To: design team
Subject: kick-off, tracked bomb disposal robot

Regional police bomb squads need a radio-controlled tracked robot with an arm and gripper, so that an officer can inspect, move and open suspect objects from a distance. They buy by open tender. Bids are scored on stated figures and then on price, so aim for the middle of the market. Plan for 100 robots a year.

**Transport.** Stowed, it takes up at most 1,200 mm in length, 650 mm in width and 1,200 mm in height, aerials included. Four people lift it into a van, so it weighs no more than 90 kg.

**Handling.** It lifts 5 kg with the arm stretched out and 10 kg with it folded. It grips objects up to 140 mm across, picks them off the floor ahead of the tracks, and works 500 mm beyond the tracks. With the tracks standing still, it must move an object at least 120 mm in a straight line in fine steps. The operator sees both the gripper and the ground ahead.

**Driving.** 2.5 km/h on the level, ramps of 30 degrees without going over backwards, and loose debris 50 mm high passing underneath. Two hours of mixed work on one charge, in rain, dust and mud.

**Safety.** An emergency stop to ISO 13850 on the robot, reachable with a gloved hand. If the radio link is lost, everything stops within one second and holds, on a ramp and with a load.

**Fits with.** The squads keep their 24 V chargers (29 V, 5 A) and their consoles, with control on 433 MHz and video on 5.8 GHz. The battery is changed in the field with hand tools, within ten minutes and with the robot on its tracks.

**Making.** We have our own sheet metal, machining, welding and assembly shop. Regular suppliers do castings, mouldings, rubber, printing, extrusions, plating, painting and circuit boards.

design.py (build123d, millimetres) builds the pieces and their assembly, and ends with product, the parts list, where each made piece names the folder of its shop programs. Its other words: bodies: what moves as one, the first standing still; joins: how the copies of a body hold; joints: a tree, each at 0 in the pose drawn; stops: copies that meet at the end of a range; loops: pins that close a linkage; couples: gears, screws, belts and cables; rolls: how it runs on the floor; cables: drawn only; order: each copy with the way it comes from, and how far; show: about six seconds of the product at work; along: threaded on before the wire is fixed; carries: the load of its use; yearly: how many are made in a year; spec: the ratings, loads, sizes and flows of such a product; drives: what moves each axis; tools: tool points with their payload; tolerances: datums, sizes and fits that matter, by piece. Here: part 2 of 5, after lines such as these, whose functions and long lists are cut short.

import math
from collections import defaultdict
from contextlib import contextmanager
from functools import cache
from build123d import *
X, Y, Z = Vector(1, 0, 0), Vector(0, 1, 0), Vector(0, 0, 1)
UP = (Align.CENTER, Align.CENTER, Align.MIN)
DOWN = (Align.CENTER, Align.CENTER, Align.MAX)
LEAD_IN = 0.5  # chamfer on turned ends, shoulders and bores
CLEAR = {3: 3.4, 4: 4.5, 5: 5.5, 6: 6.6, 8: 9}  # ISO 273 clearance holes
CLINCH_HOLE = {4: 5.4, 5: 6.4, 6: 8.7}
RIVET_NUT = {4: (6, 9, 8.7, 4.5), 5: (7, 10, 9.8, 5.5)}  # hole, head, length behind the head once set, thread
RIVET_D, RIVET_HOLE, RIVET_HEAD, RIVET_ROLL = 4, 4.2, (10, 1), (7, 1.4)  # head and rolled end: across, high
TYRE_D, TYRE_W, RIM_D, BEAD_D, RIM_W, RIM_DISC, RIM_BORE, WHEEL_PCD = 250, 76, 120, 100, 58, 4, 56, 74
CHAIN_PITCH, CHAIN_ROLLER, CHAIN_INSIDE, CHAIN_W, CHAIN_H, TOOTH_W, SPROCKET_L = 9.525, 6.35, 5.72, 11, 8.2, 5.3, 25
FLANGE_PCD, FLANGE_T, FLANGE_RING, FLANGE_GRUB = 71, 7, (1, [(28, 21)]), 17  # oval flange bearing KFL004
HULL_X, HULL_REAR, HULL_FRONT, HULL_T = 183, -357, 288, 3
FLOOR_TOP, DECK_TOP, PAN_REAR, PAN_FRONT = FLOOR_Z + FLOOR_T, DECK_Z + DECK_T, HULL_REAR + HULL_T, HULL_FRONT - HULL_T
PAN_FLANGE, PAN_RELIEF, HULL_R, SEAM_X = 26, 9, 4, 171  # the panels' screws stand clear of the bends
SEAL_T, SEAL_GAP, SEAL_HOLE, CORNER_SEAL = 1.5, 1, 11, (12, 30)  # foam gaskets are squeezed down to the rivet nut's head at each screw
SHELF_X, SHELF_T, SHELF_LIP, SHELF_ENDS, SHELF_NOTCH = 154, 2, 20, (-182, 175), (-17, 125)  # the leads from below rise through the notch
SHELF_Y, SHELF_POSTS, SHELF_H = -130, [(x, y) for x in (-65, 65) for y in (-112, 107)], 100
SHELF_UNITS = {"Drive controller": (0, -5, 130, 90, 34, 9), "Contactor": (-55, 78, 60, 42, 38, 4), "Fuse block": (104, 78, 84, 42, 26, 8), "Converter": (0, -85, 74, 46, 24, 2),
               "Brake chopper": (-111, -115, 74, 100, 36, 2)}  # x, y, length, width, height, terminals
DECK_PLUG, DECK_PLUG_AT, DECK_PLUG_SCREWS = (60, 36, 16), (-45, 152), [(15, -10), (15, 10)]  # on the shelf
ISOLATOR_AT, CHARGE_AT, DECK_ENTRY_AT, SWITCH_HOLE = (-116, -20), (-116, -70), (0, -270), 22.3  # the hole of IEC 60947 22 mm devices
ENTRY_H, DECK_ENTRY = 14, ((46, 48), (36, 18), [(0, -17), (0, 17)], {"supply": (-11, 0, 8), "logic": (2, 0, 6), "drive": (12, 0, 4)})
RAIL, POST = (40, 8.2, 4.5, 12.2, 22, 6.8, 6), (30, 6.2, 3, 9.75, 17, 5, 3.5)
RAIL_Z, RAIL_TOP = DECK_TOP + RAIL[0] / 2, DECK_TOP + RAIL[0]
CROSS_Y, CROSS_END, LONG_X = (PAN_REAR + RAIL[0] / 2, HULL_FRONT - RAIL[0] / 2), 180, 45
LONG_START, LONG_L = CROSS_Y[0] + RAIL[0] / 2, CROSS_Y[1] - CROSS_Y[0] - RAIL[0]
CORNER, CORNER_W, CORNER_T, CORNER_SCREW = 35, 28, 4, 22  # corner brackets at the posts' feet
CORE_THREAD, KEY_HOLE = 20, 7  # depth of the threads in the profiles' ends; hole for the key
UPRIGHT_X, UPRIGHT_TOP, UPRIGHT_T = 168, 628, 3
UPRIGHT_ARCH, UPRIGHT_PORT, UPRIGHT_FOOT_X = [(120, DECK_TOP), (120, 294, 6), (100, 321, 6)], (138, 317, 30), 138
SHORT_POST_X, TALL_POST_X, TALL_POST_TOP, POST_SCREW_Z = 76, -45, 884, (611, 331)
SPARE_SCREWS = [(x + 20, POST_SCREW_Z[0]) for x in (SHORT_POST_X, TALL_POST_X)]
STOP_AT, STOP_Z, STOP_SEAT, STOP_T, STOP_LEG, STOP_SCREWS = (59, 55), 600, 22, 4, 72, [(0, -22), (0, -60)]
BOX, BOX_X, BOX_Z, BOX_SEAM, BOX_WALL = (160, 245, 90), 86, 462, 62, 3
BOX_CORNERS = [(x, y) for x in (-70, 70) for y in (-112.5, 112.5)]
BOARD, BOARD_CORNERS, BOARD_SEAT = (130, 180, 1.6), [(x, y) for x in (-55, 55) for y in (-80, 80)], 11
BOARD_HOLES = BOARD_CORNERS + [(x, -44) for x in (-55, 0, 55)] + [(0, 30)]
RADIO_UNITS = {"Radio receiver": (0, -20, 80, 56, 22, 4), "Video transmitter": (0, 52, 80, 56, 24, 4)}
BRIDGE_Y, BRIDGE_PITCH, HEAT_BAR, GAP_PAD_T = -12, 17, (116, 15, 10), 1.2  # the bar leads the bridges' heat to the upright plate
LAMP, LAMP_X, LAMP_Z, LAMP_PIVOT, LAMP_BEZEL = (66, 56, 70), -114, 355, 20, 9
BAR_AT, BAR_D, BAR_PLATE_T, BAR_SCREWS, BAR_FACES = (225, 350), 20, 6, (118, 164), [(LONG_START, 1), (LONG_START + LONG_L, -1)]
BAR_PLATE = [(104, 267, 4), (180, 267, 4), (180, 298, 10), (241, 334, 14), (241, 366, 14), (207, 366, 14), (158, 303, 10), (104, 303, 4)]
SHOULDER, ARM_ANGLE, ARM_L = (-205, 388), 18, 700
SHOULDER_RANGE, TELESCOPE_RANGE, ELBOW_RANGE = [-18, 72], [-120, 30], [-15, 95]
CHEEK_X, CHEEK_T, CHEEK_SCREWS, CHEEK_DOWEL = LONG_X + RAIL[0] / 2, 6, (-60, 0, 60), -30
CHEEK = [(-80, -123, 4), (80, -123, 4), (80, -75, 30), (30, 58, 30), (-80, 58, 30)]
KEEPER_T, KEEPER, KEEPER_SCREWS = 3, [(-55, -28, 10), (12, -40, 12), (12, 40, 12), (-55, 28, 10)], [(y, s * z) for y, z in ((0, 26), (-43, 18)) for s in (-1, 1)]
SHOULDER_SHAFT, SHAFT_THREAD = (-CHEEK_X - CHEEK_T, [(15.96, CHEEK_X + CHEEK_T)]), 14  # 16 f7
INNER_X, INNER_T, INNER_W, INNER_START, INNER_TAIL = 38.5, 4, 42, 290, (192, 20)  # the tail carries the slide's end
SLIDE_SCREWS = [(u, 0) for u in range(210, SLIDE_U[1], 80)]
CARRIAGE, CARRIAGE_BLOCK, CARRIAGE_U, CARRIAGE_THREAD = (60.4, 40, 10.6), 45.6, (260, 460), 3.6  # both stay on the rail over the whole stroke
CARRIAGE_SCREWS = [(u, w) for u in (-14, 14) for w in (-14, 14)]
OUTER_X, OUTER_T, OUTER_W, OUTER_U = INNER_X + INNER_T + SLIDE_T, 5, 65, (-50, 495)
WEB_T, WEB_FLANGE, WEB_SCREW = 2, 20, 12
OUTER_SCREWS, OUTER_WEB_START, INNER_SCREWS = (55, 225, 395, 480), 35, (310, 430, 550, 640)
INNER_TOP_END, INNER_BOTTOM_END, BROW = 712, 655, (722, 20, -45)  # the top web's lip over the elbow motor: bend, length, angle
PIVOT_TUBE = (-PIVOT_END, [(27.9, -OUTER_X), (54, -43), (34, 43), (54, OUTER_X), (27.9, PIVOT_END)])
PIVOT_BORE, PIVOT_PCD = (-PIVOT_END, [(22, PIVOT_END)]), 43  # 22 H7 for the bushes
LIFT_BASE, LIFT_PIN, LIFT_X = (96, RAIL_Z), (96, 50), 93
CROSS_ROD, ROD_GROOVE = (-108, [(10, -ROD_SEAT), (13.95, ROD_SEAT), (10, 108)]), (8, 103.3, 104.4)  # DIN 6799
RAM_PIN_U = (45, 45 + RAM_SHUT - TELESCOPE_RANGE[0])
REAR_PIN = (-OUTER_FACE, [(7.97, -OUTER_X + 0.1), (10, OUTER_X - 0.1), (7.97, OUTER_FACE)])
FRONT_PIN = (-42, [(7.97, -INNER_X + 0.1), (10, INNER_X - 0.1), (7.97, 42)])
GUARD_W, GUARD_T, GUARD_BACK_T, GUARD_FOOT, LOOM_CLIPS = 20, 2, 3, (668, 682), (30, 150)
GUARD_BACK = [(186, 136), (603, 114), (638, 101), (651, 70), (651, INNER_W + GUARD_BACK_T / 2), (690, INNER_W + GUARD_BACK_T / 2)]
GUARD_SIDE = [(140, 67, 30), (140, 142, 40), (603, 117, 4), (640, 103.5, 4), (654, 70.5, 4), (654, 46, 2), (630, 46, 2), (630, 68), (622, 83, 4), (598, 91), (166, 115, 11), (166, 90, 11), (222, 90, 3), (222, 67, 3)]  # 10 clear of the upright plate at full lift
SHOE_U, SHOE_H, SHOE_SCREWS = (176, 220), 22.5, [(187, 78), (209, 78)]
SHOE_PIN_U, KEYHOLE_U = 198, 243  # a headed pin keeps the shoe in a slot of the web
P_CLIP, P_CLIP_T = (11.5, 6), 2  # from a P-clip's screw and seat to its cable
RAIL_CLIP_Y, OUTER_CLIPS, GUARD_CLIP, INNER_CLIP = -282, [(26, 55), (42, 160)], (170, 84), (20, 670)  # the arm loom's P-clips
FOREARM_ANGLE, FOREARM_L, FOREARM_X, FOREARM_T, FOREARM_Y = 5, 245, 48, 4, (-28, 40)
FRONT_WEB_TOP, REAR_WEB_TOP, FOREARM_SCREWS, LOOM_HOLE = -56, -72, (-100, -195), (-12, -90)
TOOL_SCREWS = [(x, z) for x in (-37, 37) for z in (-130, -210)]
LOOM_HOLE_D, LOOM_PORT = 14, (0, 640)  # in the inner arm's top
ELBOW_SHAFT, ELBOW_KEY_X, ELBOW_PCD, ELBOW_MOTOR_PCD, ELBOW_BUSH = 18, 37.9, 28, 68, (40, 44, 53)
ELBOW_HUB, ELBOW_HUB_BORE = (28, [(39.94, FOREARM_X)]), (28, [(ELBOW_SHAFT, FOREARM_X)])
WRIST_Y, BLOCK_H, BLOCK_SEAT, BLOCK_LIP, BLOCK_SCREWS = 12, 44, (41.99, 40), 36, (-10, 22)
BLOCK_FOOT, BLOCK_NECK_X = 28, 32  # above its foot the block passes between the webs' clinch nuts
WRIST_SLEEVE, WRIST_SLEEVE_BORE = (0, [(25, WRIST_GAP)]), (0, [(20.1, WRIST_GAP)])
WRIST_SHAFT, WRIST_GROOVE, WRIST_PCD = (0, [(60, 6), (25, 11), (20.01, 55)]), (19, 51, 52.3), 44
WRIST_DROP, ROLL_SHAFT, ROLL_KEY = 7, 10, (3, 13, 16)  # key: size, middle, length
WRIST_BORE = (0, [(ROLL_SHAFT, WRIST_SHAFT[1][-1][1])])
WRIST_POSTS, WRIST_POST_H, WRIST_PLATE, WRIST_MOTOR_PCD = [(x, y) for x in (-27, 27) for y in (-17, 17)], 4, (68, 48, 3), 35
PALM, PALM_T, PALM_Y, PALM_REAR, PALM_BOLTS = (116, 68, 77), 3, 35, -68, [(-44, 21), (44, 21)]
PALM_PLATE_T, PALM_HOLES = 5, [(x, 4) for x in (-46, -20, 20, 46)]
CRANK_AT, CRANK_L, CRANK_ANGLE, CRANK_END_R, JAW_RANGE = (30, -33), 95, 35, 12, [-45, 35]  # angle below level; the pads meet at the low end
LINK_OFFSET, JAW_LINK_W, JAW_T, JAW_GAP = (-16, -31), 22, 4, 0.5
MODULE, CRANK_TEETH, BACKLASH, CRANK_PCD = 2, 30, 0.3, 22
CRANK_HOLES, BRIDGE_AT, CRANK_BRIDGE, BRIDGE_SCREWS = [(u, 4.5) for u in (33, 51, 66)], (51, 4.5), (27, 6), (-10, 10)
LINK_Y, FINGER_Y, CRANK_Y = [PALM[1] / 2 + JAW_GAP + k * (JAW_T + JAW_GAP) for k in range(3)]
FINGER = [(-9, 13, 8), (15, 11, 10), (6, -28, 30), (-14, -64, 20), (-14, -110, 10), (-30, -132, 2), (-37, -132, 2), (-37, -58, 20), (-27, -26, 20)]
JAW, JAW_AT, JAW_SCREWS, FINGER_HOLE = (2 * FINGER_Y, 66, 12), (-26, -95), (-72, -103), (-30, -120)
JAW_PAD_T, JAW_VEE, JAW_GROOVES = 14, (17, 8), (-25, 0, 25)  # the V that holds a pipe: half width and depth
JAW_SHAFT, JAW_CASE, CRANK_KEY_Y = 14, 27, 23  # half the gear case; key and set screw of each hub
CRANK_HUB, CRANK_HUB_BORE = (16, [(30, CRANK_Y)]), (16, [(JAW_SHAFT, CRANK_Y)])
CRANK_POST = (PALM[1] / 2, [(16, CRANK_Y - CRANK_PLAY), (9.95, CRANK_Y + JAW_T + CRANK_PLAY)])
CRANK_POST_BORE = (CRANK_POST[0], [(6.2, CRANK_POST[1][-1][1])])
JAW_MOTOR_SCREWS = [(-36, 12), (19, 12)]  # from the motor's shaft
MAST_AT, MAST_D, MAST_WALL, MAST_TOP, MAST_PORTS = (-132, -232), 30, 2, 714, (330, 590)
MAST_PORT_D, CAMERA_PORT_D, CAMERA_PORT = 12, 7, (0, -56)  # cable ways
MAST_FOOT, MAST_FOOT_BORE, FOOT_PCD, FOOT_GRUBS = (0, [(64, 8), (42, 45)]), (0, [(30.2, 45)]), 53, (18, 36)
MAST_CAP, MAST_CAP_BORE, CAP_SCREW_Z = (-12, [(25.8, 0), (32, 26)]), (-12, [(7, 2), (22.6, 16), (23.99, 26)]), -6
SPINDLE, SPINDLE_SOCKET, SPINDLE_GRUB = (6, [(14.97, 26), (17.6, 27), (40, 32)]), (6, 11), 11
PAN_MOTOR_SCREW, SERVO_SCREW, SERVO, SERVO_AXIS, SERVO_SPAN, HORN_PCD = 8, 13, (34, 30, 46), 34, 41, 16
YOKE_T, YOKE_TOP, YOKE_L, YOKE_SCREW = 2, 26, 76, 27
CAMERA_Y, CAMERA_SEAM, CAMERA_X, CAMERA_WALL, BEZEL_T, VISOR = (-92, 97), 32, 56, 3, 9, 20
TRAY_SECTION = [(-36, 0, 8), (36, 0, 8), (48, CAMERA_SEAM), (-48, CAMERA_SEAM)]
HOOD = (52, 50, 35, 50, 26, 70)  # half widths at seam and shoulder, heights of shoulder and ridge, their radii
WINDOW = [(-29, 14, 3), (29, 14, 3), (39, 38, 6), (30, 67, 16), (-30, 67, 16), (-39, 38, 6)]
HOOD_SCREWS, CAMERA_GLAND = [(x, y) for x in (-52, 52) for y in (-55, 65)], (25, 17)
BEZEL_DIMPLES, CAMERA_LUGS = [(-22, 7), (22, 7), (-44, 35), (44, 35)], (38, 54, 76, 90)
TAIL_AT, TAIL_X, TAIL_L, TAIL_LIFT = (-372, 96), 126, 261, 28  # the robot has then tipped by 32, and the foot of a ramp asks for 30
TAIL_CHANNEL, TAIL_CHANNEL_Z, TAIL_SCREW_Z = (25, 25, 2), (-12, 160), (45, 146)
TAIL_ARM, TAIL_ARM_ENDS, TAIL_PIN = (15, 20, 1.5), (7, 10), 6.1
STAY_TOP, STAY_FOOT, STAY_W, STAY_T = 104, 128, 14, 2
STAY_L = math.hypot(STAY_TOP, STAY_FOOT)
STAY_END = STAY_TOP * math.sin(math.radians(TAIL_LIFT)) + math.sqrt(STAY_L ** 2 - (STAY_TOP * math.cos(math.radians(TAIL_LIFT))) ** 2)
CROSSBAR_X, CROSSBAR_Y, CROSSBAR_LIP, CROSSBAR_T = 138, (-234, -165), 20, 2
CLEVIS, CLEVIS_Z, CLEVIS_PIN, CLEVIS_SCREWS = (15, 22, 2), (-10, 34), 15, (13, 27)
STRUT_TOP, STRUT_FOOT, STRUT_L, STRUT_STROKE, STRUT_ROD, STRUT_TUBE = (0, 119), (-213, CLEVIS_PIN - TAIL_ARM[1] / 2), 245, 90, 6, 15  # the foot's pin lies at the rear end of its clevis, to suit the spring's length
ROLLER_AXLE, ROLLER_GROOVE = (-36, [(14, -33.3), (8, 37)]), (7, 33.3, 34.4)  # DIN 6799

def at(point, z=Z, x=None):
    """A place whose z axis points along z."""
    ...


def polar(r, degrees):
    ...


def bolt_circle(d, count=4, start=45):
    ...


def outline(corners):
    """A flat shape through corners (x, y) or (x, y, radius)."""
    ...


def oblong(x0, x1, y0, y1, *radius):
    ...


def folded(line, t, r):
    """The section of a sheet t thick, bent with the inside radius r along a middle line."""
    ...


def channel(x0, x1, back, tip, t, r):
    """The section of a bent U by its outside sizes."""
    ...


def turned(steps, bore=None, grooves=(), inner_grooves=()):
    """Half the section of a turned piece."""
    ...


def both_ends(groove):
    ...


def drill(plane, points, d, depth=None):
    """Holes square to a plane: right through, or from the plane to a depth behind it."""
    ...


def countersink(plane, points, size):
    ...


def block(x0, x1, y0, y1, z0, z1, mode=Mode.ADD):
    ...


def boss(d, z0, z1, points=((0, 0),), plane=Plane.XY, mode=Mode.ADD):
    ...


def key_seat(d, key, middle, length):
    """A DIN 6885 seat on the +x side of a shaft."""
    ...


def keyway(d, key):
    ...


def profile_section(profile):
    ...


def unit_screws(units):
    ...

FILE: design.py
def make_power_shelf():
    """A tray from wall to wall: it carries the power units, and keeps every lead off both chains and their sprockets."""
    (rear, front), (notch_x, notch_y) = SHELF_ENDS, SHELF_NOTCH
    with BuildPart() as shelf:
        with BuildSketch(Plane.XZ.offset(-front)):
            add(channel(-SHELF_X, SHELF_X, 0, SHELF_LIP, SHELF_T, SHELF_T))
        extrude(amount=front - rear)
        extrude(oblong(notch_x, 2 * SHELF_X, notch_y, 2 * front, 4), SHELF_LIP, mode=Mode.SUBTRACT)
        drill(Plane.XY, SHELF_POSTS, CLEAR[5])
        drill(Plane.XY, unit_screws(SHELF_UNITS), CLEAR[4])
        drill(Plane(Pos(*DECK_PLUG_AT)), DECK_PLUG_SCREWS, CLEAR[4])
    return shelf.part


# ---------------------------------------------------------------- deck frame and boxes

def make_cross_rail():
    with BuildPart() as rail:
        extrude(profile_section(RAIL), CROSS_END, both=True)
        drill(Plane.YZ, [(0, -LONG_X), (0, LONG_X)], KEY_HOLE)
    return rail.part


def make_long_rail():
    with BuildPart() as rail:
        extrude(profile_section(RAIL), LONG_L)
        boss(8, 0, CORE_THREAD, mode=Mode.SUBTRACT)
        boss(8, LONG_L - CORE_THREAD, LONG_L, mode=Mode.SUBTRACT)
        drill(Plane.YZ, [(0, LIFT_BASE[0] - LONG_START)], 14)
        drill(Plane.YZ, [(0, SHOULDER[0] + CHEEK_DOWEL - LONG_START)], 8)
    return rail.part


def make_short_post():
    with BuildPart() as post:
        extrude(profile_section(POST), UPRIGHT_TOP - RAIL_TOP)
    return post.part


def make_tall_post():
    with BuildPart() as post:
        extrude(profile_section(POST), TALL_POST_TOP - RAIL_TOP)
        drill(Plane.XY.offset(TALL_POST_TOP - RAIL_TOP), [(0, 0)], 6, CORE_THREAD)
    return post.part


def make_upright_plate():
    half = UPRIGHT_ARCH[::-1] + [(UPRIGHT_X, DECK_TOP), (UPRIGHT_X, UPRIGHT_TOP, 8)]
    with BuildPart() as plate:
        extrude(outline(half + [(-x, *rest) for x, *rest in half[::-1]]), UPRIGHT_T)
        drill(Plane.XY, [(s * UPRIGHT_PORT[0], UPRIGHT_PORT[1]) for s in (-1, 1)], UPRIGHT_PORT[2])
        drill(Plane.XY, [(s * UPRIGHT_FOOT_X, RAIL_Z) for s in (-1, 1)], CLEAR[6])
        drill(Plane.XY, [(x, z) for x in (SHORT_POST_X, TALL_POST_X) for z in POST_SCREW_Z], CLEAR[6])
        drill(Plane.XY, [(s * BOX_X + x, BOX_Z + y) for s in (-1, 1) for x, y in BOX_CORNERS], CLEAR[4])
        drill(Plane.XY, SPARE_SCREWS, 4)
    return plate.part


def make_stop_bracket():
    """Its leg lies on x = 0, and the button stands on z = 0."""
    (x, y), half = STOP_AT, POST[0] / 2 - 2
    with BuildPart() as bracket:
        with BuildSketch(Plane.XZ.offset(-y - STOP_SEAT)):
            add(folded([(STOP_T / 2, -STOP_LEG), (STOP_T / 2, -STOP_T / 2), (x + STOP_SEAT, -STOP_T / 2)], STOP_T, STOP_T))
        extrude(amount=y + STOP_SEAT + half)
        with BuildSketch(Plane.YZ):
            add(outline([(-half, 0), (-half, -STOP_LEG, 5), (half, -STOP_LEG, 5), (y + STOP_SEAT, -STOP_SEAT, 5), (y + STOP_SEAT, 0)]))
        extrude(amount=x + STOP_SEAT, mode=Mode.INTERSECT)
        with BuildSketch():
            add(outline([(0, -half), (STOP_SEAT, -half, 5), (x + STOP_SEAT, y - STOP_SEAT, 15), (x + STOP_SEAT, y + STOP_SEAT, 15), (0, y + STOP_SEAT)]))
        extrude(amount=-STOP_LEG, mode=Mode.INTERSECT)
        drill(Plane.XY, [STOP_AT], SWITCH_HOLE)
        drill(Plane.YZ, STOP_SCREWS, CLEAR[6])
    return bracket.part


def make_radio_plate():
    with BuildPart() as plate:
        with BuildSketch():
            RectangleRounded(*BOARD[:2], 5)
        extrude(amount=2)
        drill(Plane.XY, BOARD_CORNERS, CLEAR[3])
        drill(Plane.XY, unit_screws(RADIO_UNITS), CLEAR[4])
    return plate.part


def make_control_board():
    with BuildPart() as board:
        Box(*BOARD, align=UP)
        drill(Plane.XY, BOARD_HOLES, 3.2)
    return board.part


def make_heat_bar():
    with BuildPart() as bar:
        Box(*HEAT_BAR, align=UP)
    return bar.part


def make_gap_pad():
    with BuildPart() as pad:
        Box(*HEAT_BAR[:2], GAP_PAD_T, align=UP)
    return pad.part


def make_lifting_bar_plate():
    with BuildPart() as plate:
        extrude(outline(BAR_PLATE), BAR_PLATE_T)
        drill(Plane.XY, [(x, RAIL_Z) for x in BAR_SCREWS], CLEAR[6])
        drill(Plane.XY, [BAR_AT], CLEAR[8])
    return plate.part


def make_lifting_bar():
    long = LONG_L - 2 * BAR_PLATE_T
    with BuildPart() as bar:
        revolve(turned((0, [(BAR_D, long)])), Axis.Z)
        boss(8, 0, CORE_THREAD, mode=Mode.SUBTRACT)
        boss(8, long - CORE_THREAD, long, mode=Mode.SUBTRACT)
    return bar.part


def make_lamp_bracket():
    high = LAMP_Z - LAMP_PIVOT - RAIL_TOP
    with BuildPart() as bracket:
        with BuildSketch(Plane.XZ):
            add(channel(-LAMP[0] / 2 - 2, LAMP[0] / 2 + 2, 0, high + 10, 2, 2))
        extrude(amount=11, both=True)
        fillet(bracket.edges().filter_by(Axis.X).group_by(Axis.Z)[-1], 8)
        drill(Plane.XY, [(0, 0)], CLEAR[6])
        drill(Plane.YZ, [(0, high)], CLEAR[5])
    return bracket.part


# ---------------------------------------------------------------- shoulder and upper arm

def make_cheek():
    with BuildPart() as cheek:
        extrude(outline(CHEEK), CHEEK_T)
        drill(Plane.XY, [(0, 0)], 16)
        drill(Plane.XY, KEEPER_SCREWS, 5)
        drill(Plane.XY, [(y, RAIL_Z - SHOULDER[1]) for y in CHEEK_SCREWS], CLEAR[6])
        drill(Plane.XY, [(CHEEK_DOWEL, RAIL_Z - SHOULDER[1])], 8)
    return cheek.part


def make_shaft_keeper():
    with BuildPart() as keeper:
        extrude(outline(KEEPER), KEEPER_T)
        drill(Plane.XY, KEEPER_SCREWS, CLEAR[5])
        drill(Plane.XY, [(0, 0)], CLEAR[6])
    return keeper.part


def make_shoulder_shaft():
    end = -SHOULDER_SHAFT[0]
    with BuildPart() as shaft:
        revolve(turned(SHOULDER_SHAFT), Axis.Z)
        for s in (-1, 1):
            boss(6, s * end, s * (end - SHAFT_THREAD), mode=Mode.SUBTRACT)
    return shaft.part


def make_pivot_tube():
    with BuildPart() as tube:
        revolve(turned(PIVOT_TUBE, PIVOT_BORE), Axis.Z)
        drill(Plane.XY, bolt_circle(PIVOT_PCD), 5)
    return tube.part


def make_cross_rod():
    with BuildPart() as rod:
        revolve(turned(CROSS_ROD, grooves=both_ends(ROD_GROOVE)), Axis.Z)
    return rod.part


def make_rear_ram_pin():
    with BuildPart() as pin:
        revolve(turned(REAR_PIN), Axis.Z)
    return pin.part


def make_front_ram_pin():
    with BuildPart() as pin:
        revolve(turned(FRONT_PIN), Axis.Z)
    return pin.part


def web_screws(places, half):
    return [(u, s * (half - WEB_SCREW)) for u in places for s in (-1, 1)]


def carriage_screws():
    return [(middle + u, w) for middle in CARRIAGE_U for u, w in CARRIAGE_SCREWS]


def make_outer_arm_plate():
    with BuildPart() as plate:
        extrude(outline([(OUTER_U[0], -OUTER_W, 45), (OUTER_U[1], -OUTER_W, 3), (OUTER_U[1], OUTER_W, 3), (OUTER_U[0], OUTER_W, 45)]), OUTER_T)
        drill(Plane.XY, [(0, 0)], 28.2)
        drill(Plane.XY, bolt_circle(PIVOT_PCD) + web_screws(OUTER_SCREWS, OUTER_W), CLEAR[5])
        drill(Plane.XY, carriage_screws(), CLEAR[3])
        drill(Plane.XY, [LIFT_PIN], 14)
        drill(Plane.XY, [(RAM_PIN_U[0], 0)], 8)
    return plate.part


def arm_web(half, start, end, places, size):
    """A bent channel between two side plates: its back lies on z = 0, its length along y."""
    extrude(Plane.XZ.offset(-end) * channel(-half, half, 0, -WEB_FLANGE, WEB_T, WEB_T), end - start)
    drill(Plane.YZ, [(u, -WEB_SCREW) for u in places], CLINCH_HOLE[size])


def cut_flanges(half, start, end):
    for s in (-1, 1):
        block(s * (half - 2.5 * WEB_T), s * half, start, end, -WEB_FLANGE, 0, Mode.SUBTRACT)


def make_outer_arm_web():
    with BuildPart() as web:
        arm_web(OUTER_X, OUTER_WEB_START, OUTER_U[1], OUTER_SCREWS, 5)
        cut_flanges(OUTER_X, LIFT_PIN[0] - 10, LIFT_PIN[0] + 10)  # for the cross rod; a drain in the lower web
        start = SHOE_PIN_U + TELESCOPE_RANGE[0] - 4
        with BuildSketch():
            SlotCenterPoint((0, (start + KEYHOLE_U) / 2), (0, start), 6.6)
            with Locations((0, KEYHOLE_U)):
                Circle(5.5)
        extrude(amount=-WEB_T, mode=Mode.SUBTRACT)
        drill(Plane.XY, OUTER_CLIPS, CLINCH_HOLE[4])
    return web.part


def make_inner_arm_plate():
    tail, half = INNER_TAIL
    with BuildPart() as plate:
        extrude(outline([(tail, -half, 3), (INNER_START, -INNER_W), (ARM_L + INNER_W, -INNER_W, 34), (ARM_L + INNER_W, INNER_W, 26), (INNER_START, INNER_W), (tail, half, 3)]), INNER_T)
        drill(Plane.XY, [(ARM_L, 0)], ELBOW_BUSH[1])
        drill(Plane.XY, [(ARM_L + u, w) for u, w in bolt_circle(ELBOW_MOTOR_PCD)], CLEAR[6])
        drill(Plane.XY, web_screws(INNER_SCREWS, INNER_W) + SLIDE_SCREWS, CLEAR[4])
        drill(Plane.XY, [(RAM_PIN_U[1], 0)], 8)
    return plate.part


def make_inner_top_web():
    with BuildPart() as web:
        arm_web(INNER_X, INNER_START, INNER_TOP_END, INNER_SCREWS, 4)
        cut_flanges(INNER_X, INNER_BOTTOM_END, INNER_TOP_END)
        bend, middle, (ahead, down) = BROW[0], -WEB_T / 2, polar(*BROW[1:])
        extrude(Plane.YZ * folded([(INNER_TOP_END, middle), (bend, middle), (bend + ahead, middle + down)], WEB_T, WEB_T), INNER_X - 2.5 * WEB_T, both=True)
        drill(Plane.XY, [(0, u) for u in GUARD_FOOT] + [INNER_CLIP], CLINCH_HOLE[4])
        drill(Plane.XY, [LOOM_PORT], LOOM_HOLE_D)
    return web.part


def make_inner_bottom_web():
    with BuildPart() as web:
        arm_web(INNER_X, INNER_START, INNER_BOTTOM_END, INNER_SCREWS, 4)
    return web.part


def make_guard_side():
    with BuildPart() as side:
        extrude(outline(GUARD_SIDE), GUARD_T)
        drill(Plane.XY, SHOE_SCREWS + [GUARD_CLIP], CLEAR[4])
    return side.part


def make_guard_back():
    with BuildPart() as back:
        with BuildSketch(Plane.YZ):
            add(folded(GUARD_BACK, GUARD_BACK_T, HULL_R))
        extrude(amount=GUARD_W / 2, both=True)
        drill(Plane.XY, [(0, u) for u in GUARD_FOOT], CLEAR[4])
    return back.part


def make_guard_shoe():
    with BuildPart() as shoe:
        extrude(oblong(*SHOE_U, OUTER_W + 0.3, OUTER_W + SHOE_H, 4), GUARD_W)
        drill(Plane.XY, SHOE_SCREWS, CLEAR[4])
        drill(Plane.XZ, [(SHOE_PIN_U, GUARD_W / 2)], TAIL_PIN)
    return shoe.part


# ---------------------------------------------------------------- forearm and wrist

def make_elbow_hub():
    with BuildPart() as hub:
        revolve(turned(ELBOW_HUB, ELBOW_HUB_BORE), Axis.Z)
        keyway(ELBOW_SHAFT, 6)
        drill(Plane.XY, bolt_circle(ELBOW_PCD), 5)
        drill(Plane.XY, bolt_circle(ELBOW_PCD, 2, 90), 6)
    return hub.part


def forearm_screws():
    return [(y, z) for y in (FOREARM_Y[0] + WEB_SCREW, FOREARM_Y[1] - WEB_SCREW) for z in FOREARM_SCREWS]


def hub_screws():
    return bolt_circle(ELBOW_PCD, start=0)


def hub_dowels():
    """They centre the forearm on its hubs and carry the elbow's torque."""
    return bolt_circle(ELBOW_PCD, 2, 135)


def block_screws():
    return [(y, BLOCK_FOOT / 2 - FOREARM_L) for y in BLOCK_SCREWS]


def make_forearm_plate():
    rear, front = FOREARM_Y
    with BuildPart() as plate:
        extrude(outline([(rear, -FOREARM_L, 2), (front, -FOREARM_L, 2), (front, 38, 30), (rear, 38, 30)]), FOREARM_T)
        drill(Plane.XY, hub_screws() + block_screws(), CLEAR[5])
        drill(Plane.XY, hub_dowels(), 6)
        drill(Plane.XY, forearm_screws(), CLEAR[4])
    return plate.part


def make_forearm_front_web():
    with BuildPart() as web:
        arm_web(FOREARM_X, -FOREARM_L, FRONT_WEB_TOP, FOREARM_SCREWS, 4)
        cut_flanges(FOREARM_X, -FOREARM_L, BLOCK_FOOT + 1 - FOREARM_L)
        drill(Plane.XY, [(-LOOM_HOLE[0], LOOM_HOLE[1])], LOOM_HOLE_D)
        drill(Plane.XY, TOOL_SCREWS, CLINCH_HOLE[4])
    return web.part


def make_forearm_rear_web():
    with BuildPart() as web:
        arm_web(FOREARM_X, -FOREARM_L, REAR_WEB_TOP, FOREARM_SCREWS, 4)
        cut_flanges(FOREARM_X, -FOREARM_L, BLOCK_FOOT + 1 - FOREARM_L)
    return web.part


def make_wrist_block():
    """The roll axis is z."""
    with BuildPart() as body:
        for half, high in ((FOREARM_X, BLOCK_FOOT), (BLOCK_NECK_X, BLOCK_H)):
            block(-half, half, FOREARM_Y[0] + WEB_T + 0.5 - WRIST_Y, FOREARM_Y[1] - WEB_T - 0.5 - WRIST_Y, 0, high)
        top = Plane.XY.offset(BLOCK_H)
        drill(top, [(0, 0)], *BLOCK_SEAT)  # 42 M7 for two 6004 bearings
        chamfer(body.edges().filter_by(GeomType.CIRCLE).sort_by(Axis.Z)[-1], LEAD_IN)
        drill(top, [(0, 0)], BLOCK_LIP)
        drill(top, WRIST_POSTS, 4, 11)
        for s in (-1, 1):
            boss(5, s * FOREARM_X, s * (FOREARM_X - 10), [(y - WRIST_Y, BLOCK_FOOT / 2) for y in BLOCK_SCREWS], Plane.YZ, Mode.SUBTRACT)
    return body.part


def make_wrist_sleeve():
    with BuildPart() as sleeve:
        revolve(turned(WRIST_SLEEVE, WRIST_SLEEVE_BORE), Axis.Z)
    return sleeve.part


def make_bearing_retainer():
    with BuildPart() as plate:
        with BuildSketch():
            RectangleRounded(*WRIST_PLATE[:2], 5)
        extrude(amount=WRIST_PLATE[2])
        drill(Plane.XY, [(0, 0)], BLOCK_LIP)
        drill(Plane.XY, WRIST_POSTS, CLEAR[4])
    return plate.part


def make_wrist_motor_plate():
    with BuildPart() as plate:
        with BuildSketch():
            RectangleRounded(*WRIST_PLATE[:2], 5)
        extrude(amount=WRIST_PLATE[2])
        drill(Plane.XY, [(0, 0)], 22.4)
        drill(Plane.XY, WRIST_POSTS + bolt_circle(WRIST_MOTOR_PCD), CLEAR[4])
    return plate.part


def make_wrist_shaft():
    with BuildPart() as shaft:
        revolve(turned(WRIST_SHAFT, WRIST_BORE, [WRIST_GROOVE]), Axis.Z)
        keyway(ROLL_SHAFT, ROLL_KEY[0])
        drill(Plane.XY, bolt_circle(WRIST_PCD), 5)
    return shaft.part


# ---------------------------------------------------------------- gripper

def link_pivot(side):
    return side * (CRANK_AT[0] + LINK_OFFSET[0]), CRANK_AT[1] + LINK_OFFSET[1]


def wrist_screws():
    return [(x, y - PALM_Y) for x, y in bolt_circle(WRIST_PCD)]


def make_palm_plate():
    with BuildPart() as plate:
        extrude(oblong(-PALM[0] / 2, PALM[0] / 2, PALM_REAR, PALM[1] / 2, 3), PALM_PLATE_T)
        drill(Plane.XY, wrist_screws() + PALM_BOLTS, CLEAR[5])
        drill(Plane.XY, PALM_HOLES, 8)
    return plate.part


def make_palm():
    with BuildPart() as palm:
        with BuildSketch(Plane.YZ):
            add(channel(-PALM[1] / 2, PALM[1] / 2, 0, -PALM[2], PALM_T, 4))
        extrude(amount=PALM[0] / 2, both=True)
        chamfer(palm.edges().filter_by(Axis.Y).group_by(Axis.Z)[0], 18)
        drill(Plane.XY, wrist_screws()[:2] + PALM_BOLTS, CLEAR[5])
        drill(Plane.XY, PALM_HOLES, 8)
        drill(Plane.XZ, [CRANK_AT], CRANK_HUB[1][0][0] + 1)
        drill(Plane.XZ, [(-CRANK_AT[0], CRANK_AT[1])], CRANK_POST_BORE[1][0][0])
        drill(Plane.XZ, [link_pivot(-1), link_pivot(1)], 5)
        drill(Plane.XZ, [(CRANK_AT[0] + x, CRANK_AT[1] + z) for x, z in JAW_MOTOR_SCREWS], CLEAR[4])
    return palm.part


def gear_tooth():
    """One 20 degree involute tooth on +x."""
    pitch = MODULE * CRANK_TEETH / 2
    base, tip, root = pitch * math.cos(math.radians(20)), pitch + MODULE, pitch - 2 * MODULE
    involute = lambda r: math.tan(math.acos(base / r)) - math.acos(base / r)
    half = lambda r: math.degrees((math.pi * MODULE - BACKLASH) / 4 / pitch + involute(pitch) - involute(r))
    with BuildSketch(mode=Mode.PRIVATE) as tooth:
        with BuildLine():
            for s in (-1, 1):
                ThreePointArc(*[polar(r, s * half(r)) for r in (base, pitch, tip)])
            Line(polar(tip, -half(tip)), polar(tip, half(tip)))
            Polyline(polar(base, half(base)), polar(root, half(base)), polar(root, -half(base)), polar(base, -half(base)))
        make_face()
    return tooth.sketch


def crank_blank(teeth):
    """A crank along +x, with teeth spread about the line to the other crank."""
    root, step = MODULE * (CRANK_TEETH / 2 - 1.25), 360 / CRANK_TEETH
    flank = math.degrees(math.acos((root - CRANK_END_R) / CRANK_L))
    (x0, y0), (x1, y1) = polar(root, flank), polar(CRANK_END_R, flank)
    with BuildSketch(mode=Mode.PRIVATE) as crank:
        with BuildLine():
            ThreePointArc((x0, y0), (-root, 0), (x0, -y0))
            ThreePointArc((CRANK_L + x1, y1), (CRANK_L + CRANK_END_R, 0), (CRANK_L + x1, -y1))
            for s in (-1, 1):
                Line((x0, s * y0), (CRANK_L + x1, s * y1))
        make_face()
        with PolarLocations(0, teeth, 180 + CRANK_ANGLE - (teeth - 1) * step / 2, teeth * step):
            add(gear_tooth())
        with Locations(*CRANK_HOLES):
            Circle(1.5, mode=Mode.SUBTRACT)
        with Locations(*[(BRIDGE_AT[0], BRIDGE_AT[1] + y) for y in BRIDGE_SCREWS]):
            Circle(CLEAR[3] / 2, mode=Mode.SUBTRACT)
    return crank.sketch


def make_driving_crank():
    with BuildPart() as crank:
        extrude(crank_blank(11), JAW_T)
        drill(Plane.XY, bolt_circle(CRANK_PCD, start=45 + CRANK_ANGLE), CLEAR[4])
        drill(Plane.XY, bolt_circle(CRANK_PCD, 2, 90 + CRANK_ANGLE), 4)  # dowels
        drill(Plane.XY, [(CRANK_L, 0)], 6)
    return crank.part


def make_driven_crank():
    with BuildPart() as crank:
        extrude(crank_blank(10), JAW_T)
        drill(Plane.XY, [(0, 0)], 10)
        drill(Plane.XY, [(CRANK_L, 0)], 6)
    return crank.part


def make_crank_hub():
    with BuildPart() as hub:
        revolve(turned(CRANK_HUB, CRANK_HUB_BORE), Axis.Z)
        keyway(JAW_SHAFT, 5)
        drill(Plane.XY.offset(CRANK_Y), bolt_circle(CRANK_PCD) + bolt_circle(CRANK_PCD, 2, 90), 4, 10)
        drill(Plane.YZ.offset(15), [(0, CRANK_KEY_Y)], 4, 15)
    return hub.part


def make_crank_bridge():
    """It ties a front crank to its rear one."""
    with BuildPart() as bridge:
        Box(2 * CRANK_Y, *CRANK_BRIDGE)
        for s in (-1, 1):
            boss(3, s * CRANK_Y, s * (CRANK_Y - 8), [(y, 0) for y in BRIDGE_SCREWS], Plane.YZ, Mode.SUBTRACT)
    return bridge.part


def make_crank_post():
    with BuildPart() as post:
        revolve(turned(CRANK_POST, CRANK_POST_BORE), Axis.Z)
    return post.part


def make_jaw_link():
    with BuildPart() as link:
        with BuildSketch():
            with Locations((CRANK_L / 2, 0)):
                SlotCenterToCenter(CRANK_L, JAW_LINK_W)
        extrude(amount=JAW_T)
        drill(Plane.XY, [(0, 0), (CRANK_L, 0)], 6)
    return link.part


def make_finger():
    with BuildPart() as finger:
        extrude(outline(FINGER), JAW_T)
        drill(Plane.XY, [(0, 0), LINK_OFFSET], 5)
        drill(Plane.XY, [(JAW_AT[0], z) for z in JAW_SCREWS], CLEAR[4])
        drill(Plane.XY, [FINGER_HOLE], 3)
    return finger.part


def make_jaw():
    with BuildPart() as jaw:
        Box(*JAW)
        for s in (-1, 1):
            boss(4, s * FINGER_Y, s * (FINGER_Y - 10), [(z - JAW_AT[1], 0) for z in JAW_SCREWS], Plane.YZ, Mode.SUBTRACT)
    return jaw.part

def jaw_pad_section():
    half, (mouth, deep) = JAW[1] / 2 - 1, JAW_VEE
    with BuildSketch(Plane.YZ, mode=Mode.PRIVATE) as section:
        add(outline([(-half, 0), (half, 0), (half - 0.5, JAW_PAD_T, 1), (mouth, JAW_PAD_T), (0, JAW_PAD_T - deep), (-mouth, JAW_PAD_T), (0.5 - half, JAW_PAD_T, 1)]))
        with Locations(*[(y, JAW_PAD_T - deep * (y == 0) + 1) for y in JAW_GROOVES]):
            Circle(3, mode=Mode.SUBTRACT)  # tread
    return section.sketch


def make_jaw_pad():
    with BuildPart() as pad:
        extrude(jaw_pad_section(), JAW[0] / 2 - 1, both=True)
    return pad.part


# ---------------------------------------------------------------- camera mast

def make_mast():
    with BuildPart() as mast:
        with BuildSketch():
            Circle(MAST_D / 2)
            Circle(MAST_D / 2 - MAST_WALL, mode=Mode.SUBTRACT)
        extrude(amount=MAST_TOP - DECK_TOP)
        drill(Plane.YZ, [(0, MAST_TOP + CAP_SCREW_Z - DECK_TOP)], CLEAR[4])
        drill(Plane.XZ.offset(MAST_D / 2), [(0, z - DECK_TOP) for z in MAST_PORTS], MAST_PORT_D, MAST_D / 2)
    return mast.part


def make_mast_foot():
    with BuildPart() as foot:
        revolve(turned(MAST_FOOT, MAST_FOOT_BORE), Axis.Z)
        drill(Plane.XY, bolt_circle(FOOT_PCD), 5)
        drill(Plane.YZ, [(0, z) for z in FOOT_GRUBS], 6, 25)
    return foot.part


def make_mast_cap():
    with BuildPart() as cap:
        revolve(turned(MAST_CAP, MAST_CAP_BORE), Axis.Z)  # 24 M7 for two 6802 bearings
        drill(Plane.XY, [(0, -PAN_MOTOR_SCREW), (0, PAN_MOTOR_SCREW)], CLEAR[3])
        drill(Plane.YZ, [(0, CAP_SCREW_Z)], 4)
        drill(Plane.YZ.offset(16), [(0, SPINDLE_GRUB)], 5, 16)  # for the key of the spindle's set screw
    return cap.part


def make_pan_spindle():
    with BuildPart() as spindle:
        revolve(turned(SPINDLE), Axis.Z)
        boss(SPINDLE_SOCKET[0], SPINDLE[0], SPINDLE[0] + SPINDLE_SOCKET[1], mode=Mode.SUBTRACT)
        drill(Plane.YZ.offset(8), [(0, SPINDLE_GRUB)], 4, 8)
        countersink(Plane(at((0, 0, SPINDLE[1][1][1]), -Z)), [(-SERVO_SCREW, 0), (SERVO_SCREW, 0)], 3)
    return spindle.part


def make_tilt_yoke():
    half, knee = SERVO_SPAN / 2 + YOKE_T, YOKE_TOP - 14
    with BuildPart() as yoke:
        with BuildSketch(Plane.XZ):
            add(channel(-half, half, YOKE_TOP, -30, YOKE_T, YOKE_T))
        extrude(amount=YOKE_L / 2, both=True)
        with BuildSketch(Plane.YZ):
            add(outline([(-YOKE_L / 2, YOKE_TOP), (-YOKE_L / 2, knee), (-24, -26, 20), (24, -26, 20), (YOKE_L / 2, knee), (YOKE_L / 2, YOKE_TOP)]))
        extrude(amount=half, both=True, mode=Mode.INTERSECT)
        drill(Plane.YZ, bolt_circle(HORN_PCD, 2, 0), CLEAR[3])
        drill(Plane.XY, [(0, -YOKE_SCREW), (0, YOKE_SCREW)], CLEAR[4])
    return yoke.part


def arch(less):
    """The hood's section above the seam, made smaller all round by less."""
    seam, shoulder, high, ridge, r, crown = HOOD
    half = [(seam - less, CAMERA_SEAM), (shoulder - less, CAMERA_SEAM + high - 0.75 * less, r - less)]
    return outline(half + [(0, CAMERA_SEAM + ridge - less, crown - less)] + [(-x, *rest) for x, *rest in half[::-1]])


def make_camera_body():
    rear, front = CAMERA_Y[0] + 3, CAMERA_Y[1]
    across = lambda y: Plane.XZ.offset(-y)
    with BuildPart() as body:
        extrude(across(front) * outline(TRAY_SECTION), front - rear)
        extrude(Plane.XY.offset(CAMERA_SEAM - CAMERA_WALL) * oblong(-CAMERA_X, CAMERA_X, CAMERA_Y[0], front, 6), CAMERA_WALL)
        extrude(across(front) * arch(CAMERA_WALL + 0.5), BEZEL_T)
        with BuildSketch(across(front - BEZEL_T)):
            add(outline([(x - math.copysign(3.2, x), z or CAMERA_WALL, *[v - CAMERA_WALL for v in r]) for x, z, *r in TRAY_SECTION]))
        extrude(amount=front - BEZEL_T - rear - 7, mode=Mode.SUBTRACT)
        with BuildSketch(across(rear + 3)):  # sunk rear face
            add(outline([(-34, 4, 5), (34, 4, 5), (43, CAMERA_SEAM - 4, 2), (-43, CAMERA_SEAM - 4, 2)]))
        extrude(amount=3, mode=Mode.SUBTRACT)
        extrude(across(front) * outline(WINDOW), BEZEL_T, mode=Mode.SUBTRACT)
        with BuildSketch(across(front - 4)):  # rebate for the pane
            offset(outline(WINDOW), 3.4)
        extrude(amount=BEZEL_T - 4, mode=Mode.SUBTRACT)
        drill(across(rear), [CAMERA_GLAND], 12, 8)
        drill(across(rear), [(-21, 23)], 5, 4.5)  # blind
        drill(across(rear), [(-24, 9)], 3, 4.5)
        boss(4, -front, 1 - front, BEZEL_DIMPLES, Plane.XZ, Mode.SUBTRACT)
        boss(3, 12 - front, -rear - 24, [(s * (TRAY_SECTION[1][0] + 2.6), 8) for s in (-1, 1)], Plane.XZ)  # a bead along each side
        for y in CAMERA_LUGS:  # ribs under the left rim
            extrude(across(y + 1) * outline([(-43, 20), (-47, CAMERA_SEAM - 1), (1 - CAMERA_X, CAMERA_SEAM - 1), (1 - CAMERA_X, 24), (-41, 12)]), 2)
        drill(Plane.XY, [(0, -YOKE_SCREW), (0, YOKE_SCREW)], CLEAR[4])
        drill(Plane.XY, HOOD_SCREWS, CLEAR[3])
        drill(Plane.XY, [CAMERA_PORT], CAMERA_PORT_D)
    return body.part


def make_camera_hood():
    rear, tip = CAMERA_Y[0], CAMERA_Y[1] + VISOR
    with BuildPart() as hood:
        extrude(Plane.XZ.offset(-tip) * arch(0), tip - rear)
        fillet(hood.faces().sort_by(Axis.Y)[0].edges().sort_by(Axis.Z)[1:], 20)
        extrude(Plane.XY.offset(CAMERA_SEAM) * oblong(-CAMERA_X, CAMERA_X, rear, CAMERA_Y[1], 6), 4)
        boss(7.6, CAMERA_SEAM, CAMERA_SEAM + 10, HOOD_SCREWS)
        with BuildPart(mode=Mode.SUBTRACT) as room:
            extrude(Plane.XZ.offset(-tip) * arch(CAMERA_WALL), tip - rear - CAMERA_WALL)
            fillet(room.faces().sort_by(Axis.Y)[0].edges().sort_by(Axis.Z)[1:], 20 - CAMERA_WALL)
        with BuildSketch(Plane.YZ):  # the visor's slant
            add(outline([(CAMERA_Y[1] - 2, CAMERA_SEAM - 1), (tip + 1, CAMERA_SEAM - 1), (tip + 1, CAMERA_SEAM + 36)]))
        extrude(amount=CAMERA_X + 1, both=True, mode=Mode.SUBTRACT)
        boss(2.3, CAMERA_SEAM, CAMERA_SEAM + 8, HOOD_SCREWS, mode=Mode.SUBTRACT)
    return hood.part


def make_camera_pane():
    with BuildPart() as pane:
        with BuildSketch():
            offset(outline(WINDOW), 2.6)
        extrude(amount=2)
    return pane.part


# ---------------------------------------------------------------- tail

def stock_channel(size, z0, z1):
    """A length of channel along z, with its back on y = 0."""
    wide, high, wall = size
    block(-wide / 2, wide / 2, 0, high, z0, z1)
    block(wall - wide / 2, wide / 2 - wall, wall, high, z0, z1, Mode.SUBTRACT)


def make_tail_channel():
    with BuildPart() as bar:
        stock_channel(TAIL_CHANNEL, *TAIL_CHANNEL_Z)
        drill(Plane.YZ, [(HULL_REAR - TAIL_AT[0], z) for z in (0, STAY_TOP)], TAIL_PIN)
        drill(Plane.XZ, [(0, z) for z in TAIL_SCREW_Z], CLEAR[5])
    return bar.part


def make_strut_clevis():
    with BuildPart() as clevis:
        stock_channel(CLEVIS, *CLEVIS_Z)
        drill(Plane.YZ, [(CLEVIS_PIN, 0)], TAIL_PIN)
        drill(Plane.XZ, [(0, z) for z in CLEVIS_SCREWS], CLEAR[4])
    return clevis.part


def make_tail_arm():
    """It runs along z from its hinge."""
    wide, high, wall = TAIL_ARM
    with BuildPart() as arm:
        with BuildSketch(Plane.XY.offset(-TAIL_ARM_ENDS[0])):
            Rectangle(wide, high)
            Rectangle(wide - 2 * wall, high - 2 * wall, mode=Mode.SUBTRACT)
        extrude(amount=TAIL_L + sum(TAIL_ARM_ENDS))
        drill(Plane.YZ, [(0, 0)], TAIL_PIN)
        drill(Plane.YZ, [(0, TAIL_L)], 8.1)
        with BuildSketch(Plane.YZ):  # the stays' pin stops at both ends of this slot
            with Locations((0, (STAY_FOOT + STAY_END) / 2)):
                SlotOverall(STAY_END - STAY_FOOT + 6, 6.3, rotation=90)
        extrude(amount=wide, both=True, mode=Mode.SUBTRACT)
    return arm.part


def make_tail_stay():
    with BuildPart() as stay:
        with BuildSketch():
            with Locations((STAY_L / 2, 0)):
                SlotCenterToCenter(STAY_L, STAY_W)
        extrude(amount=STAY_T)
        drill(Plane.XY, [(0, 0), (STAY_L, 0)], 6.2)
    return stay.part


def make_tail_crossbar():
    with BuildPart() as bar:
        with BuildSketch(Plane.YZ):
            add(channel(*CROSSBAR_Y, 0, -CROSSBAR_LIP, CROSSBAR_T, CROSSBAR_T))
        extrude(amount=CROSSBAR_X, both=True)
        drill(Plane.XY, [(0, STRUT_FOOT[0] + y) for y in CLEVIS_SCREWS], CLINCH_HOLE[4])
    return bar.part


def make_roller_axle():
    with BuildPart() as axle:
        revolve(turned(ROLLER_AXLE, grooves=[ROLLER_GROOVE]), Axis.Z)
    return axle.part


# ---------------------------------------------------------------- standard parts, to their standards' sizes

BUTTON_HEAD = {3: (5.7, 1.65, 2), 4: (7.6, 2.2, 2.5), 5: (9.5, 2.75, 3), 6: (10.5, 3.3, 4), 8: (14, 4.4, 5)}  # across, high, key
CAP_HEAD = {3: (5.5, 3, 2.5), 4: (7, 4, 3), 5: (8.5, 5, 4), 6: (10, 6, 5), 8: (13, 8, 6)}
HEX_HEAD = {6: (10, 4)}  # flats, high
NUT = {4: (7, 3.2, 5), 5: (8, 4.7, 6.2), 6: (10, 5.2, 7), 8: (13, 6.8, 9), 12: (18, 10.8, 14.4)}  # flats, high, high with insert
BEARING = {6204: (20, 28.6, 47, 14), 6004: (20, 27, 42, 12), 6802: (15, 17.9, 24, 5)}  # bore, between the rings, outside, wide
E_CLIP = {3.2: (7, 0.6), 5: (11, 0.7), 7: (14, 0.9), 8: (16, 1)}
SLOT_NUT = {8: (22, 13.5, 6.4, 4, 7.8), 6: (17, 10.5, 5.4, 3, 6)}  # long, wide, thick, upright, neck


def hexagon(flats, z0, z1, mode=Mode.ADD):
    extrude(Plane.XY.offset(z0) * outline(bolt_circle(flats / math.cos(math.pi / 6), 6, 0)), z1 - z0, mode=mode)


def make_screw(standard, d, length):
    with BuildPart() as screw:
        Cylinder(d / 2, length, align=DOWN)
        chamfer(screw.edges().sort_by(Axis.Z)[0], min(0.12 * d, 0.6))
        if standard == "ISO10642":
            Cone(d / 2, 1.12 * d, 0.62 * d, align=DOWN)
            hexagon(BUTTON_HEAD[d][2], -0.4 * d, 0, Mode.SUBTRACT)
        elif standard == "ISO4026":
            hexagon(d / 2, -0.4 * d, 0, Mode.SUBTRACT)
        elif standard == "ISO4017":
            flats, high = HEX_HEAD[d]
            hexagon(flats, 0, high)
        else:
            across, high, key = {"ISO7380": BUTTON_HEAD, "ISO4762": CAP_HEAD, "TAPPING": {2.9: (5.5, 2.4, 2)}}[standard][d]
            Cylinder(across / 2, high, align=UP)
            fillet(screw.edges().sort_by(Axis.Z)[-1], high * (0.1 if standard == "ISO4762" else 0.8))
            hexagon(key, 0.4 * high, high, Mode.SUBTRACT)
    return screw.part


def make_nut(standard, d):
    flats, high, insert = NUT[d]
    with BuildPart() as nut:
        hexagon(flats, 0, high)
        if standard == "ISO10511":
            boss(0.9 * flats, high, insert)
        drill(Plane.XY, [(0, 0)], d)
    return nut.part


def make_ring(bore, outside, wide):
    """A washer, spacer, seal or one ring of a bearing."""
    with BuildPart() as ring:
        Cylinder(outside / 2, wide, align=UP)
        drill(Plane.XY, [(0, 0)], bore)
    return ring.part


def make_flanged_bush(bore, outside, flange, long, thick):
    with BuildPart() as bush:
        boss(outside, thick - long, 0)
        boss(flange, 0, thick)
        drill(Plane.XY, [(0, 0)], bore)
    return bush.part


def make_circlip(bore, outside, thick, gap):
    with BuildPart() as clip:
        add(make_ring(bore, outside, thick))
        block(0, outside, -gap / 2, gap / 2, 0, thick, Mode.SUBTRACT)
    return clip.part


def make_e_clip(groove):
    return make_circlip(groove, *E_CLIP[groove], 0.8 * groove)


def make_clinch_nut(d):
    across, high = {4: (7.9, 2), 5: (8.7, 2), 6: (11, 4)}[d]
    return make_flanged_bush(d, CLINCH_HOLE[d], across, high + 0.9, high)


def make_rivet(grip):
    (head, high), (roll, deep) = RIVET_HEAD, RIVET_ROLL
    with BuildPart() as rivet:
        with BuildSketch(Plane.XZ):
            add(outline([(0, high), (head / 2, high, 0.7), (head / 2, 0), (RIVET_D / 2, 0), (RIVET_D / 2, -grip), (roll / 2, -grip), (roll / 2, -grip - deep, 1.2), (1.5, -grip - deep), (0, 1 - grip)]))
        revolve(axis=Axis.Z)
    return rivet.part


def make_rivet_nut(d):
    """As set in the hull's sheet: its head lies on z = 0, and its neck has folded to a collar behind the sheet."""
    hole, head, behind, thread = RIVET_NUT[d]
    with BuildPart() as nut:
        boss(head, 0, SEAL_GAP)
        boss(hole, -behind, 0)
        boss(1.35 * hole, -HULL_T - 1.2, -HULL_T)
        drill(Plane.XY, [(0, 0)], d)
        boss(d + 0.6, thread - behind, SEAL_GAP, mode=Mode.SUBTRACT)
    return nut.part


def make_key(size, length):
    with BuildPart() as key:
        with BuildSketch(Plane.YZ):
            SlotOverall(length, size, rotation=90)
        extrude(amount=size)
    return key.part


def make_square_key(size, length):
    with BuildPart() as key:
        block(0, size, -size / 2, size / 2, -length / 2, length / 2)
    return key.part


def make_dowel(d, length):
    with BuildPart() as dowel:
        revolve(turned((0, [(d, length)])), Axis.Z)
    return dowel.part


def make_slot_nut(slot):
    long, wide, thick, upright, neck = SLOT_NUT[slot]
    half = [(neck / 2, 1.2), (neck / 2, 0), (wide / 2, 0), (wide / 2, -upright), (wide / 2 - thick + upright, -thick)]
    with BuildPart() as nut:
        extrude(Plane.YZ * outline(half + [(-y, z) for y, z in half[::-1]]), long / 2, both=True)
        drill(Plane.XY, [(0, 0)], 6)
    return nut.part


def make_corner_bracket():
    """One leg lies along x, the other along z."""
    with BuildPart() as bracket:
        extrude(Plane.XZ * outline([(0, 0), (CORNER, 0), (CORNER, CORNER_T + 1), (CORNER_T + 1, CORNER), (0, CORNER)]), CORNER_W / 2, both=True)
        block(CORNER_T, CORNER, 3 - CORNER_W / 2, CORNER_W / 2 - 3, CORNER_T, CORNER, Mode.SUBTRACT)
        with BuildSketch(Plane.XY, Plane.ZY):
            with Locations((CORNER_SCREW, 0)):
                SlotOverall(12, CLEAR[6], rotation=90)
        extrude(amount=CORNER_T, both=True, mode=Mode.SUBTRACT)
    return bracket.part


def make_standoff(high):
    with BuildPart() as standoff:
        hexagon(10, 0, high)
        boss(5, 0, 12, mode=Mode.SUBTRACT)
        boss(5, high - 12, high, mode=Mode.SUBTRACT)
    return standoff.part


def make_collar():
    with BuildPart() as collar:
        add(make_ring(14, 25, 12))
        drill(Plane.YZ.offset(13), [(0, 6)], 6, 13)
    return collar.part


def make_clevis_pin(grip):
    with BuildPart() as pin:
        revolve(turned((-grip - 3, [(6, 0), (10, 2)]), grooves=[(5, -grip - 0.95, -grip - 0.2)]), Axis.Z)
    return pin.part


def make_shoulder_screw():
    """Its shoulder seats on z = 0."""
    with BuildPart() as screw:
        boss(5, -9.5, 0)
        boss(5.96, 0, 5)
        boss(10, 5, 9)
        hexagon(3, 6.5, 9, Mode.SUBTRACT)
    return screw.part


def make_gland(d, cable):
    # Each gland has a rubber insert with a hole for each of its leads; it has one plain bore here
    with BuildPart() as gland:
        boss(d, -8, 0)
        hexagon(d + 3, 0, 3.5)
        boss(d - 0.8, 0, 1.5 * d)
        fillet(gland.edges().sort_by(Axis.Z)[-1], 2)
        hexagon(d + 3, 6, 1.2 * d)
        drill(Plane.XY, [(0, 0)], cable)
    return gland.part


def make_grommet(hole, panel, lip=2):
    with BuildPart() as grommet:
        revolve(turned((-panel - 2, [(hole + 2 * lip, -panel), (hole, 0), (hole + 2 * lip, 2)]), (-panel - 2, [(hole - 4, 2)])), Axis.Z)
    return grommet.part


def make_cable_clip(size, high):
    with BuildPart() as clip:
        extrude(oblong(-size / 2, size / 2, -size / 2, size / 2, 2), 1.2)
        extrude(Plane.XZ * channel(-8, 8, high, 0, 1.2, 1.2), 3, both=True)
    return clip.part


def make_p_clip(screw):
    """The screw stands on the z axis, and the cable runs along y."""
    reach, r = P_CLIP
    with BuildPart() as clip:
        block(-6, reach, -6, 6, 0, P_CLIP_T)
        boss(2 * r, -6, 6, [P_CLIP], Plane.XZ)
        drill(Plane.XZ, [P_CLIP], 9.4)
        drill(Plane.XY, [(0, 0)], CLEAR[screw])
    return clip.part


def make_cable_entry(size, window, holes, leads):
    # Its two halves close on a slit grommet round each lead; they are one block here
    with BuildPart() as entry:
        with BuildSketch():
            RectangleRounded(*size, 5)
        extrude(amount=ENTRY_H)
        with BuildSketch(Plane.XY.offset(ENTRY_H)):
            RectangleRounded(*window, 3)
        extrude(amount=-1, mode=Mode.SUBTRACT)
        drill(Plane.XY, holes, CLEAR[4])
        for x, y, d in leads.values():
            drill(Plane.XY, [(x, y)], d)
    return entry.part


def make_panel_nut(d):
    with BuildPart() as nut:
        hexagon(d + 5, 0, 4)
        drill(Plane.XY, [(0, 0)], d)
    return nut.part


# ---------------------------------------------------------------- bought units, to their makers' sizes

def make_tyre():
    r, bead, w, seat = TYRE_D / 2, BEAD_D / 2, TYRE_W / 2, RIM_W / 2 - 3
    half = [(bead, seat), (RIM_D / 2 + 1, seat), (RIM_D / 2 + 14, w, 24), (r, w, 24)]
    with BuildPart() as tyre:
        with BuildSketch(Plane.XZ):
            add(outline(half + [(x, -z, *rest) for x, z, *rest in half[::-1]]))
            add(oblong(RIM_D / 2 + 6, r - 8, 6 - w, w - 6, 20), mode=Mode.SUBTRACT)
        revolve(axis=Axis.Z)
    return tyre.part


def make_rim():
    bead, w = BEAD_D / 2, RIM_W / 2
    half = [(RIM_BORE / 2, RIM_DISC / 2), (bead - 2, RIM_DISC / 2, 4), (bead - 2, w, 4), (RIM_D / 2 - 4, w), (RIM_D / 2 - 2, w + 3, 1), (RIM_D / 2, w + 3, 1), (RIM_D / 2, w - 3), (bead, w - 3)]
    with BuildPart() as rim:
        revolve(Plane.XZ * outline(half + [(x, -z, *rest) for x, z, *rest in half[::-1]]), Axis.Z)
        drill(Plane.XY, bolt_circle(WHEEL_PCD), CLEAR[6])
        boss(7, 8, 32, [(bead - 5, 0)])  # valve
    return rim.part


def pitch_radius(teeth):
    return CHAIN_PITCH / 2 / math.sin(math.pi / teeth)


def make_sprocket(teeth, hub):
    """Bore 20 with a 6 mm keyway."""
    r = pitch_radius(teeth)
    with BuildPart() as sprocket:
        with BuildSketch():
            Circle(r + 2.2)
            with PolarLocations(r, teeth, -90):
                add(outline([(-11.3, 0, 3.25), (4, -6.7), (4, 6.7)]), mode=Mode.SUBTRACT)
        extrude(amount=TOOTH_W / 2, both=True)
        boss(hub, 0, SPROCKET_L - TOOTH_W / 2)
        drill(Plane.XY, [(0, 0)], 20)
        keyway(20, 6)
        drill(Plane.YZ.offset(hub / 2), [(0, SPROCKET_L / 2)], 6, hub / 2)
    return sprocket.part


def make_flange_bearing():
    """Housing and outer ring; the ears lie along x."""
    with BuildPart() as housing:
        extrude(outline([(-56, 0, 9.5), (0, -30, 24), (56, 0, 9.5), (0, 30, 24)]), FLANGE_T)
        boss(48, 0, 13)
        drill(Plane.XY, [(0, 0)], FLANGE_RING[1][0][0])
        drill(Plane.XY, bolt_circle(FLANGE_PCD, 2, 0), 10)
    return housing.part


def make_flange_bearing_ring():
    with BuildPart() as ring:
        revolve(turned(FLANGE_RING), Axis.Z)
        drill(Plane.XY, [(0, 0)], 20)
        drill(Plane.YZ.offset(15), [(0, FLANGE_GRUB)], 5, 15)
    return ring.part


def make_chain(first, second, centres, pitches):
    """A closed roller chain round a sprocket at the origin and one on +x."""
    r1, r2 = pitch_radius(first), pitch_radius(second)
    lean = math.degrees(math.asin((r1 - r2) / centres))
    wrap1, wrap2 = first * (90 + lean) / 360, second * (90 - lean) / 360  # half of each wrap, in pitches
    leaves, meets = Vector(polar(r1, 90 - lean)), Vector(polar(r2, 90 - lean)) + X * centres
    rollers = []
    for k in range(pitches // 2 + 1):
        left = pitches / 2 - k
        p = Vector(polar(r1, 180 - k * 360 / first)) if k <= wrap1 else Vector(polar(r2, left * 360 / second)) + X * centres if left <= wrap2 else leaves + (meets - leaves) * ((k - wrap1) / (pitches / 2 - wrap1 - wrap2))
        rollers += [(p.X, p.Y), (p.X, -p.Y)][:1 + (k * left > 0)]
    with BuildPart() as chain:
        with BuildSketch() as plates:
            for grow, mode in ((CHAIN_H / 2, Mode.ADD), (-CHAIN_H / 2, Mode.SUBTRACT)):
                (x1, y1), (x2, y2) = polar(r1 + grow, 90 - lean), polar(r2 + grow, 90 - lean)
                with BuildLine():
                    ThreePointArc((x1, y1), (-r1 - grow, 0), (x1, -y1))
                    ThreePointArc((centres + x2, y2), (centres + r2 + grow, 0), (centres + x2, -y2))
                    for s in (-1, 1):
                        Line((x1, s * y1), (centres + x2, s * y2))
                make_face(mode=mode)
        extrude(plates.sketch, CHAIN_W / 2, both=True)
        Box(4 * centres, 4 * centres, CHAIN_INSIDE, mode=Mode.SUBTRACT)
        boss(CHAIN_ROLLER, -CHAIN_INSIDE / 2, CHAIN_INSIDE / 2, rollers)
    return chain.part


def make_gear_motor(d, long, pilot, shaft, holes, thread, deep):
    """A round gear motor behind z = 0: gearbox, motor, and the cap over its brake or encoder."""
    with BuildPart() as motor:
        revolve(turned((-long, [(0.88 * d, -0.8 * long), (0.95 * d, -0.4 * long), (d, 0)])), Axis.Z)
        boss(pilot, 0, 2)
        boss(shaft + 0.1, -0.3 * long, 2, mode=Mode.SUBTRACT)
        drill(Plane.XY, holes, thread, deep)
    return motor.part


def make_motor_shaft(d, z0, z1, keys=(), flat=0, worm_wheel=0):
    with BuildPart() as shaft:
        revolve(turned((z0, [(d - 0.02, z1)])), Axis.Z)
        for key, middle, length in keys:
            key_seat(d, key, middle, length)
        if flat:
            block(flat, d, -d, d, z1 - 12, z1, Mode.SUBTRACT)
        if worm_wheel:
            boss(worm_wheel, -6, 6)
    return shaft.part
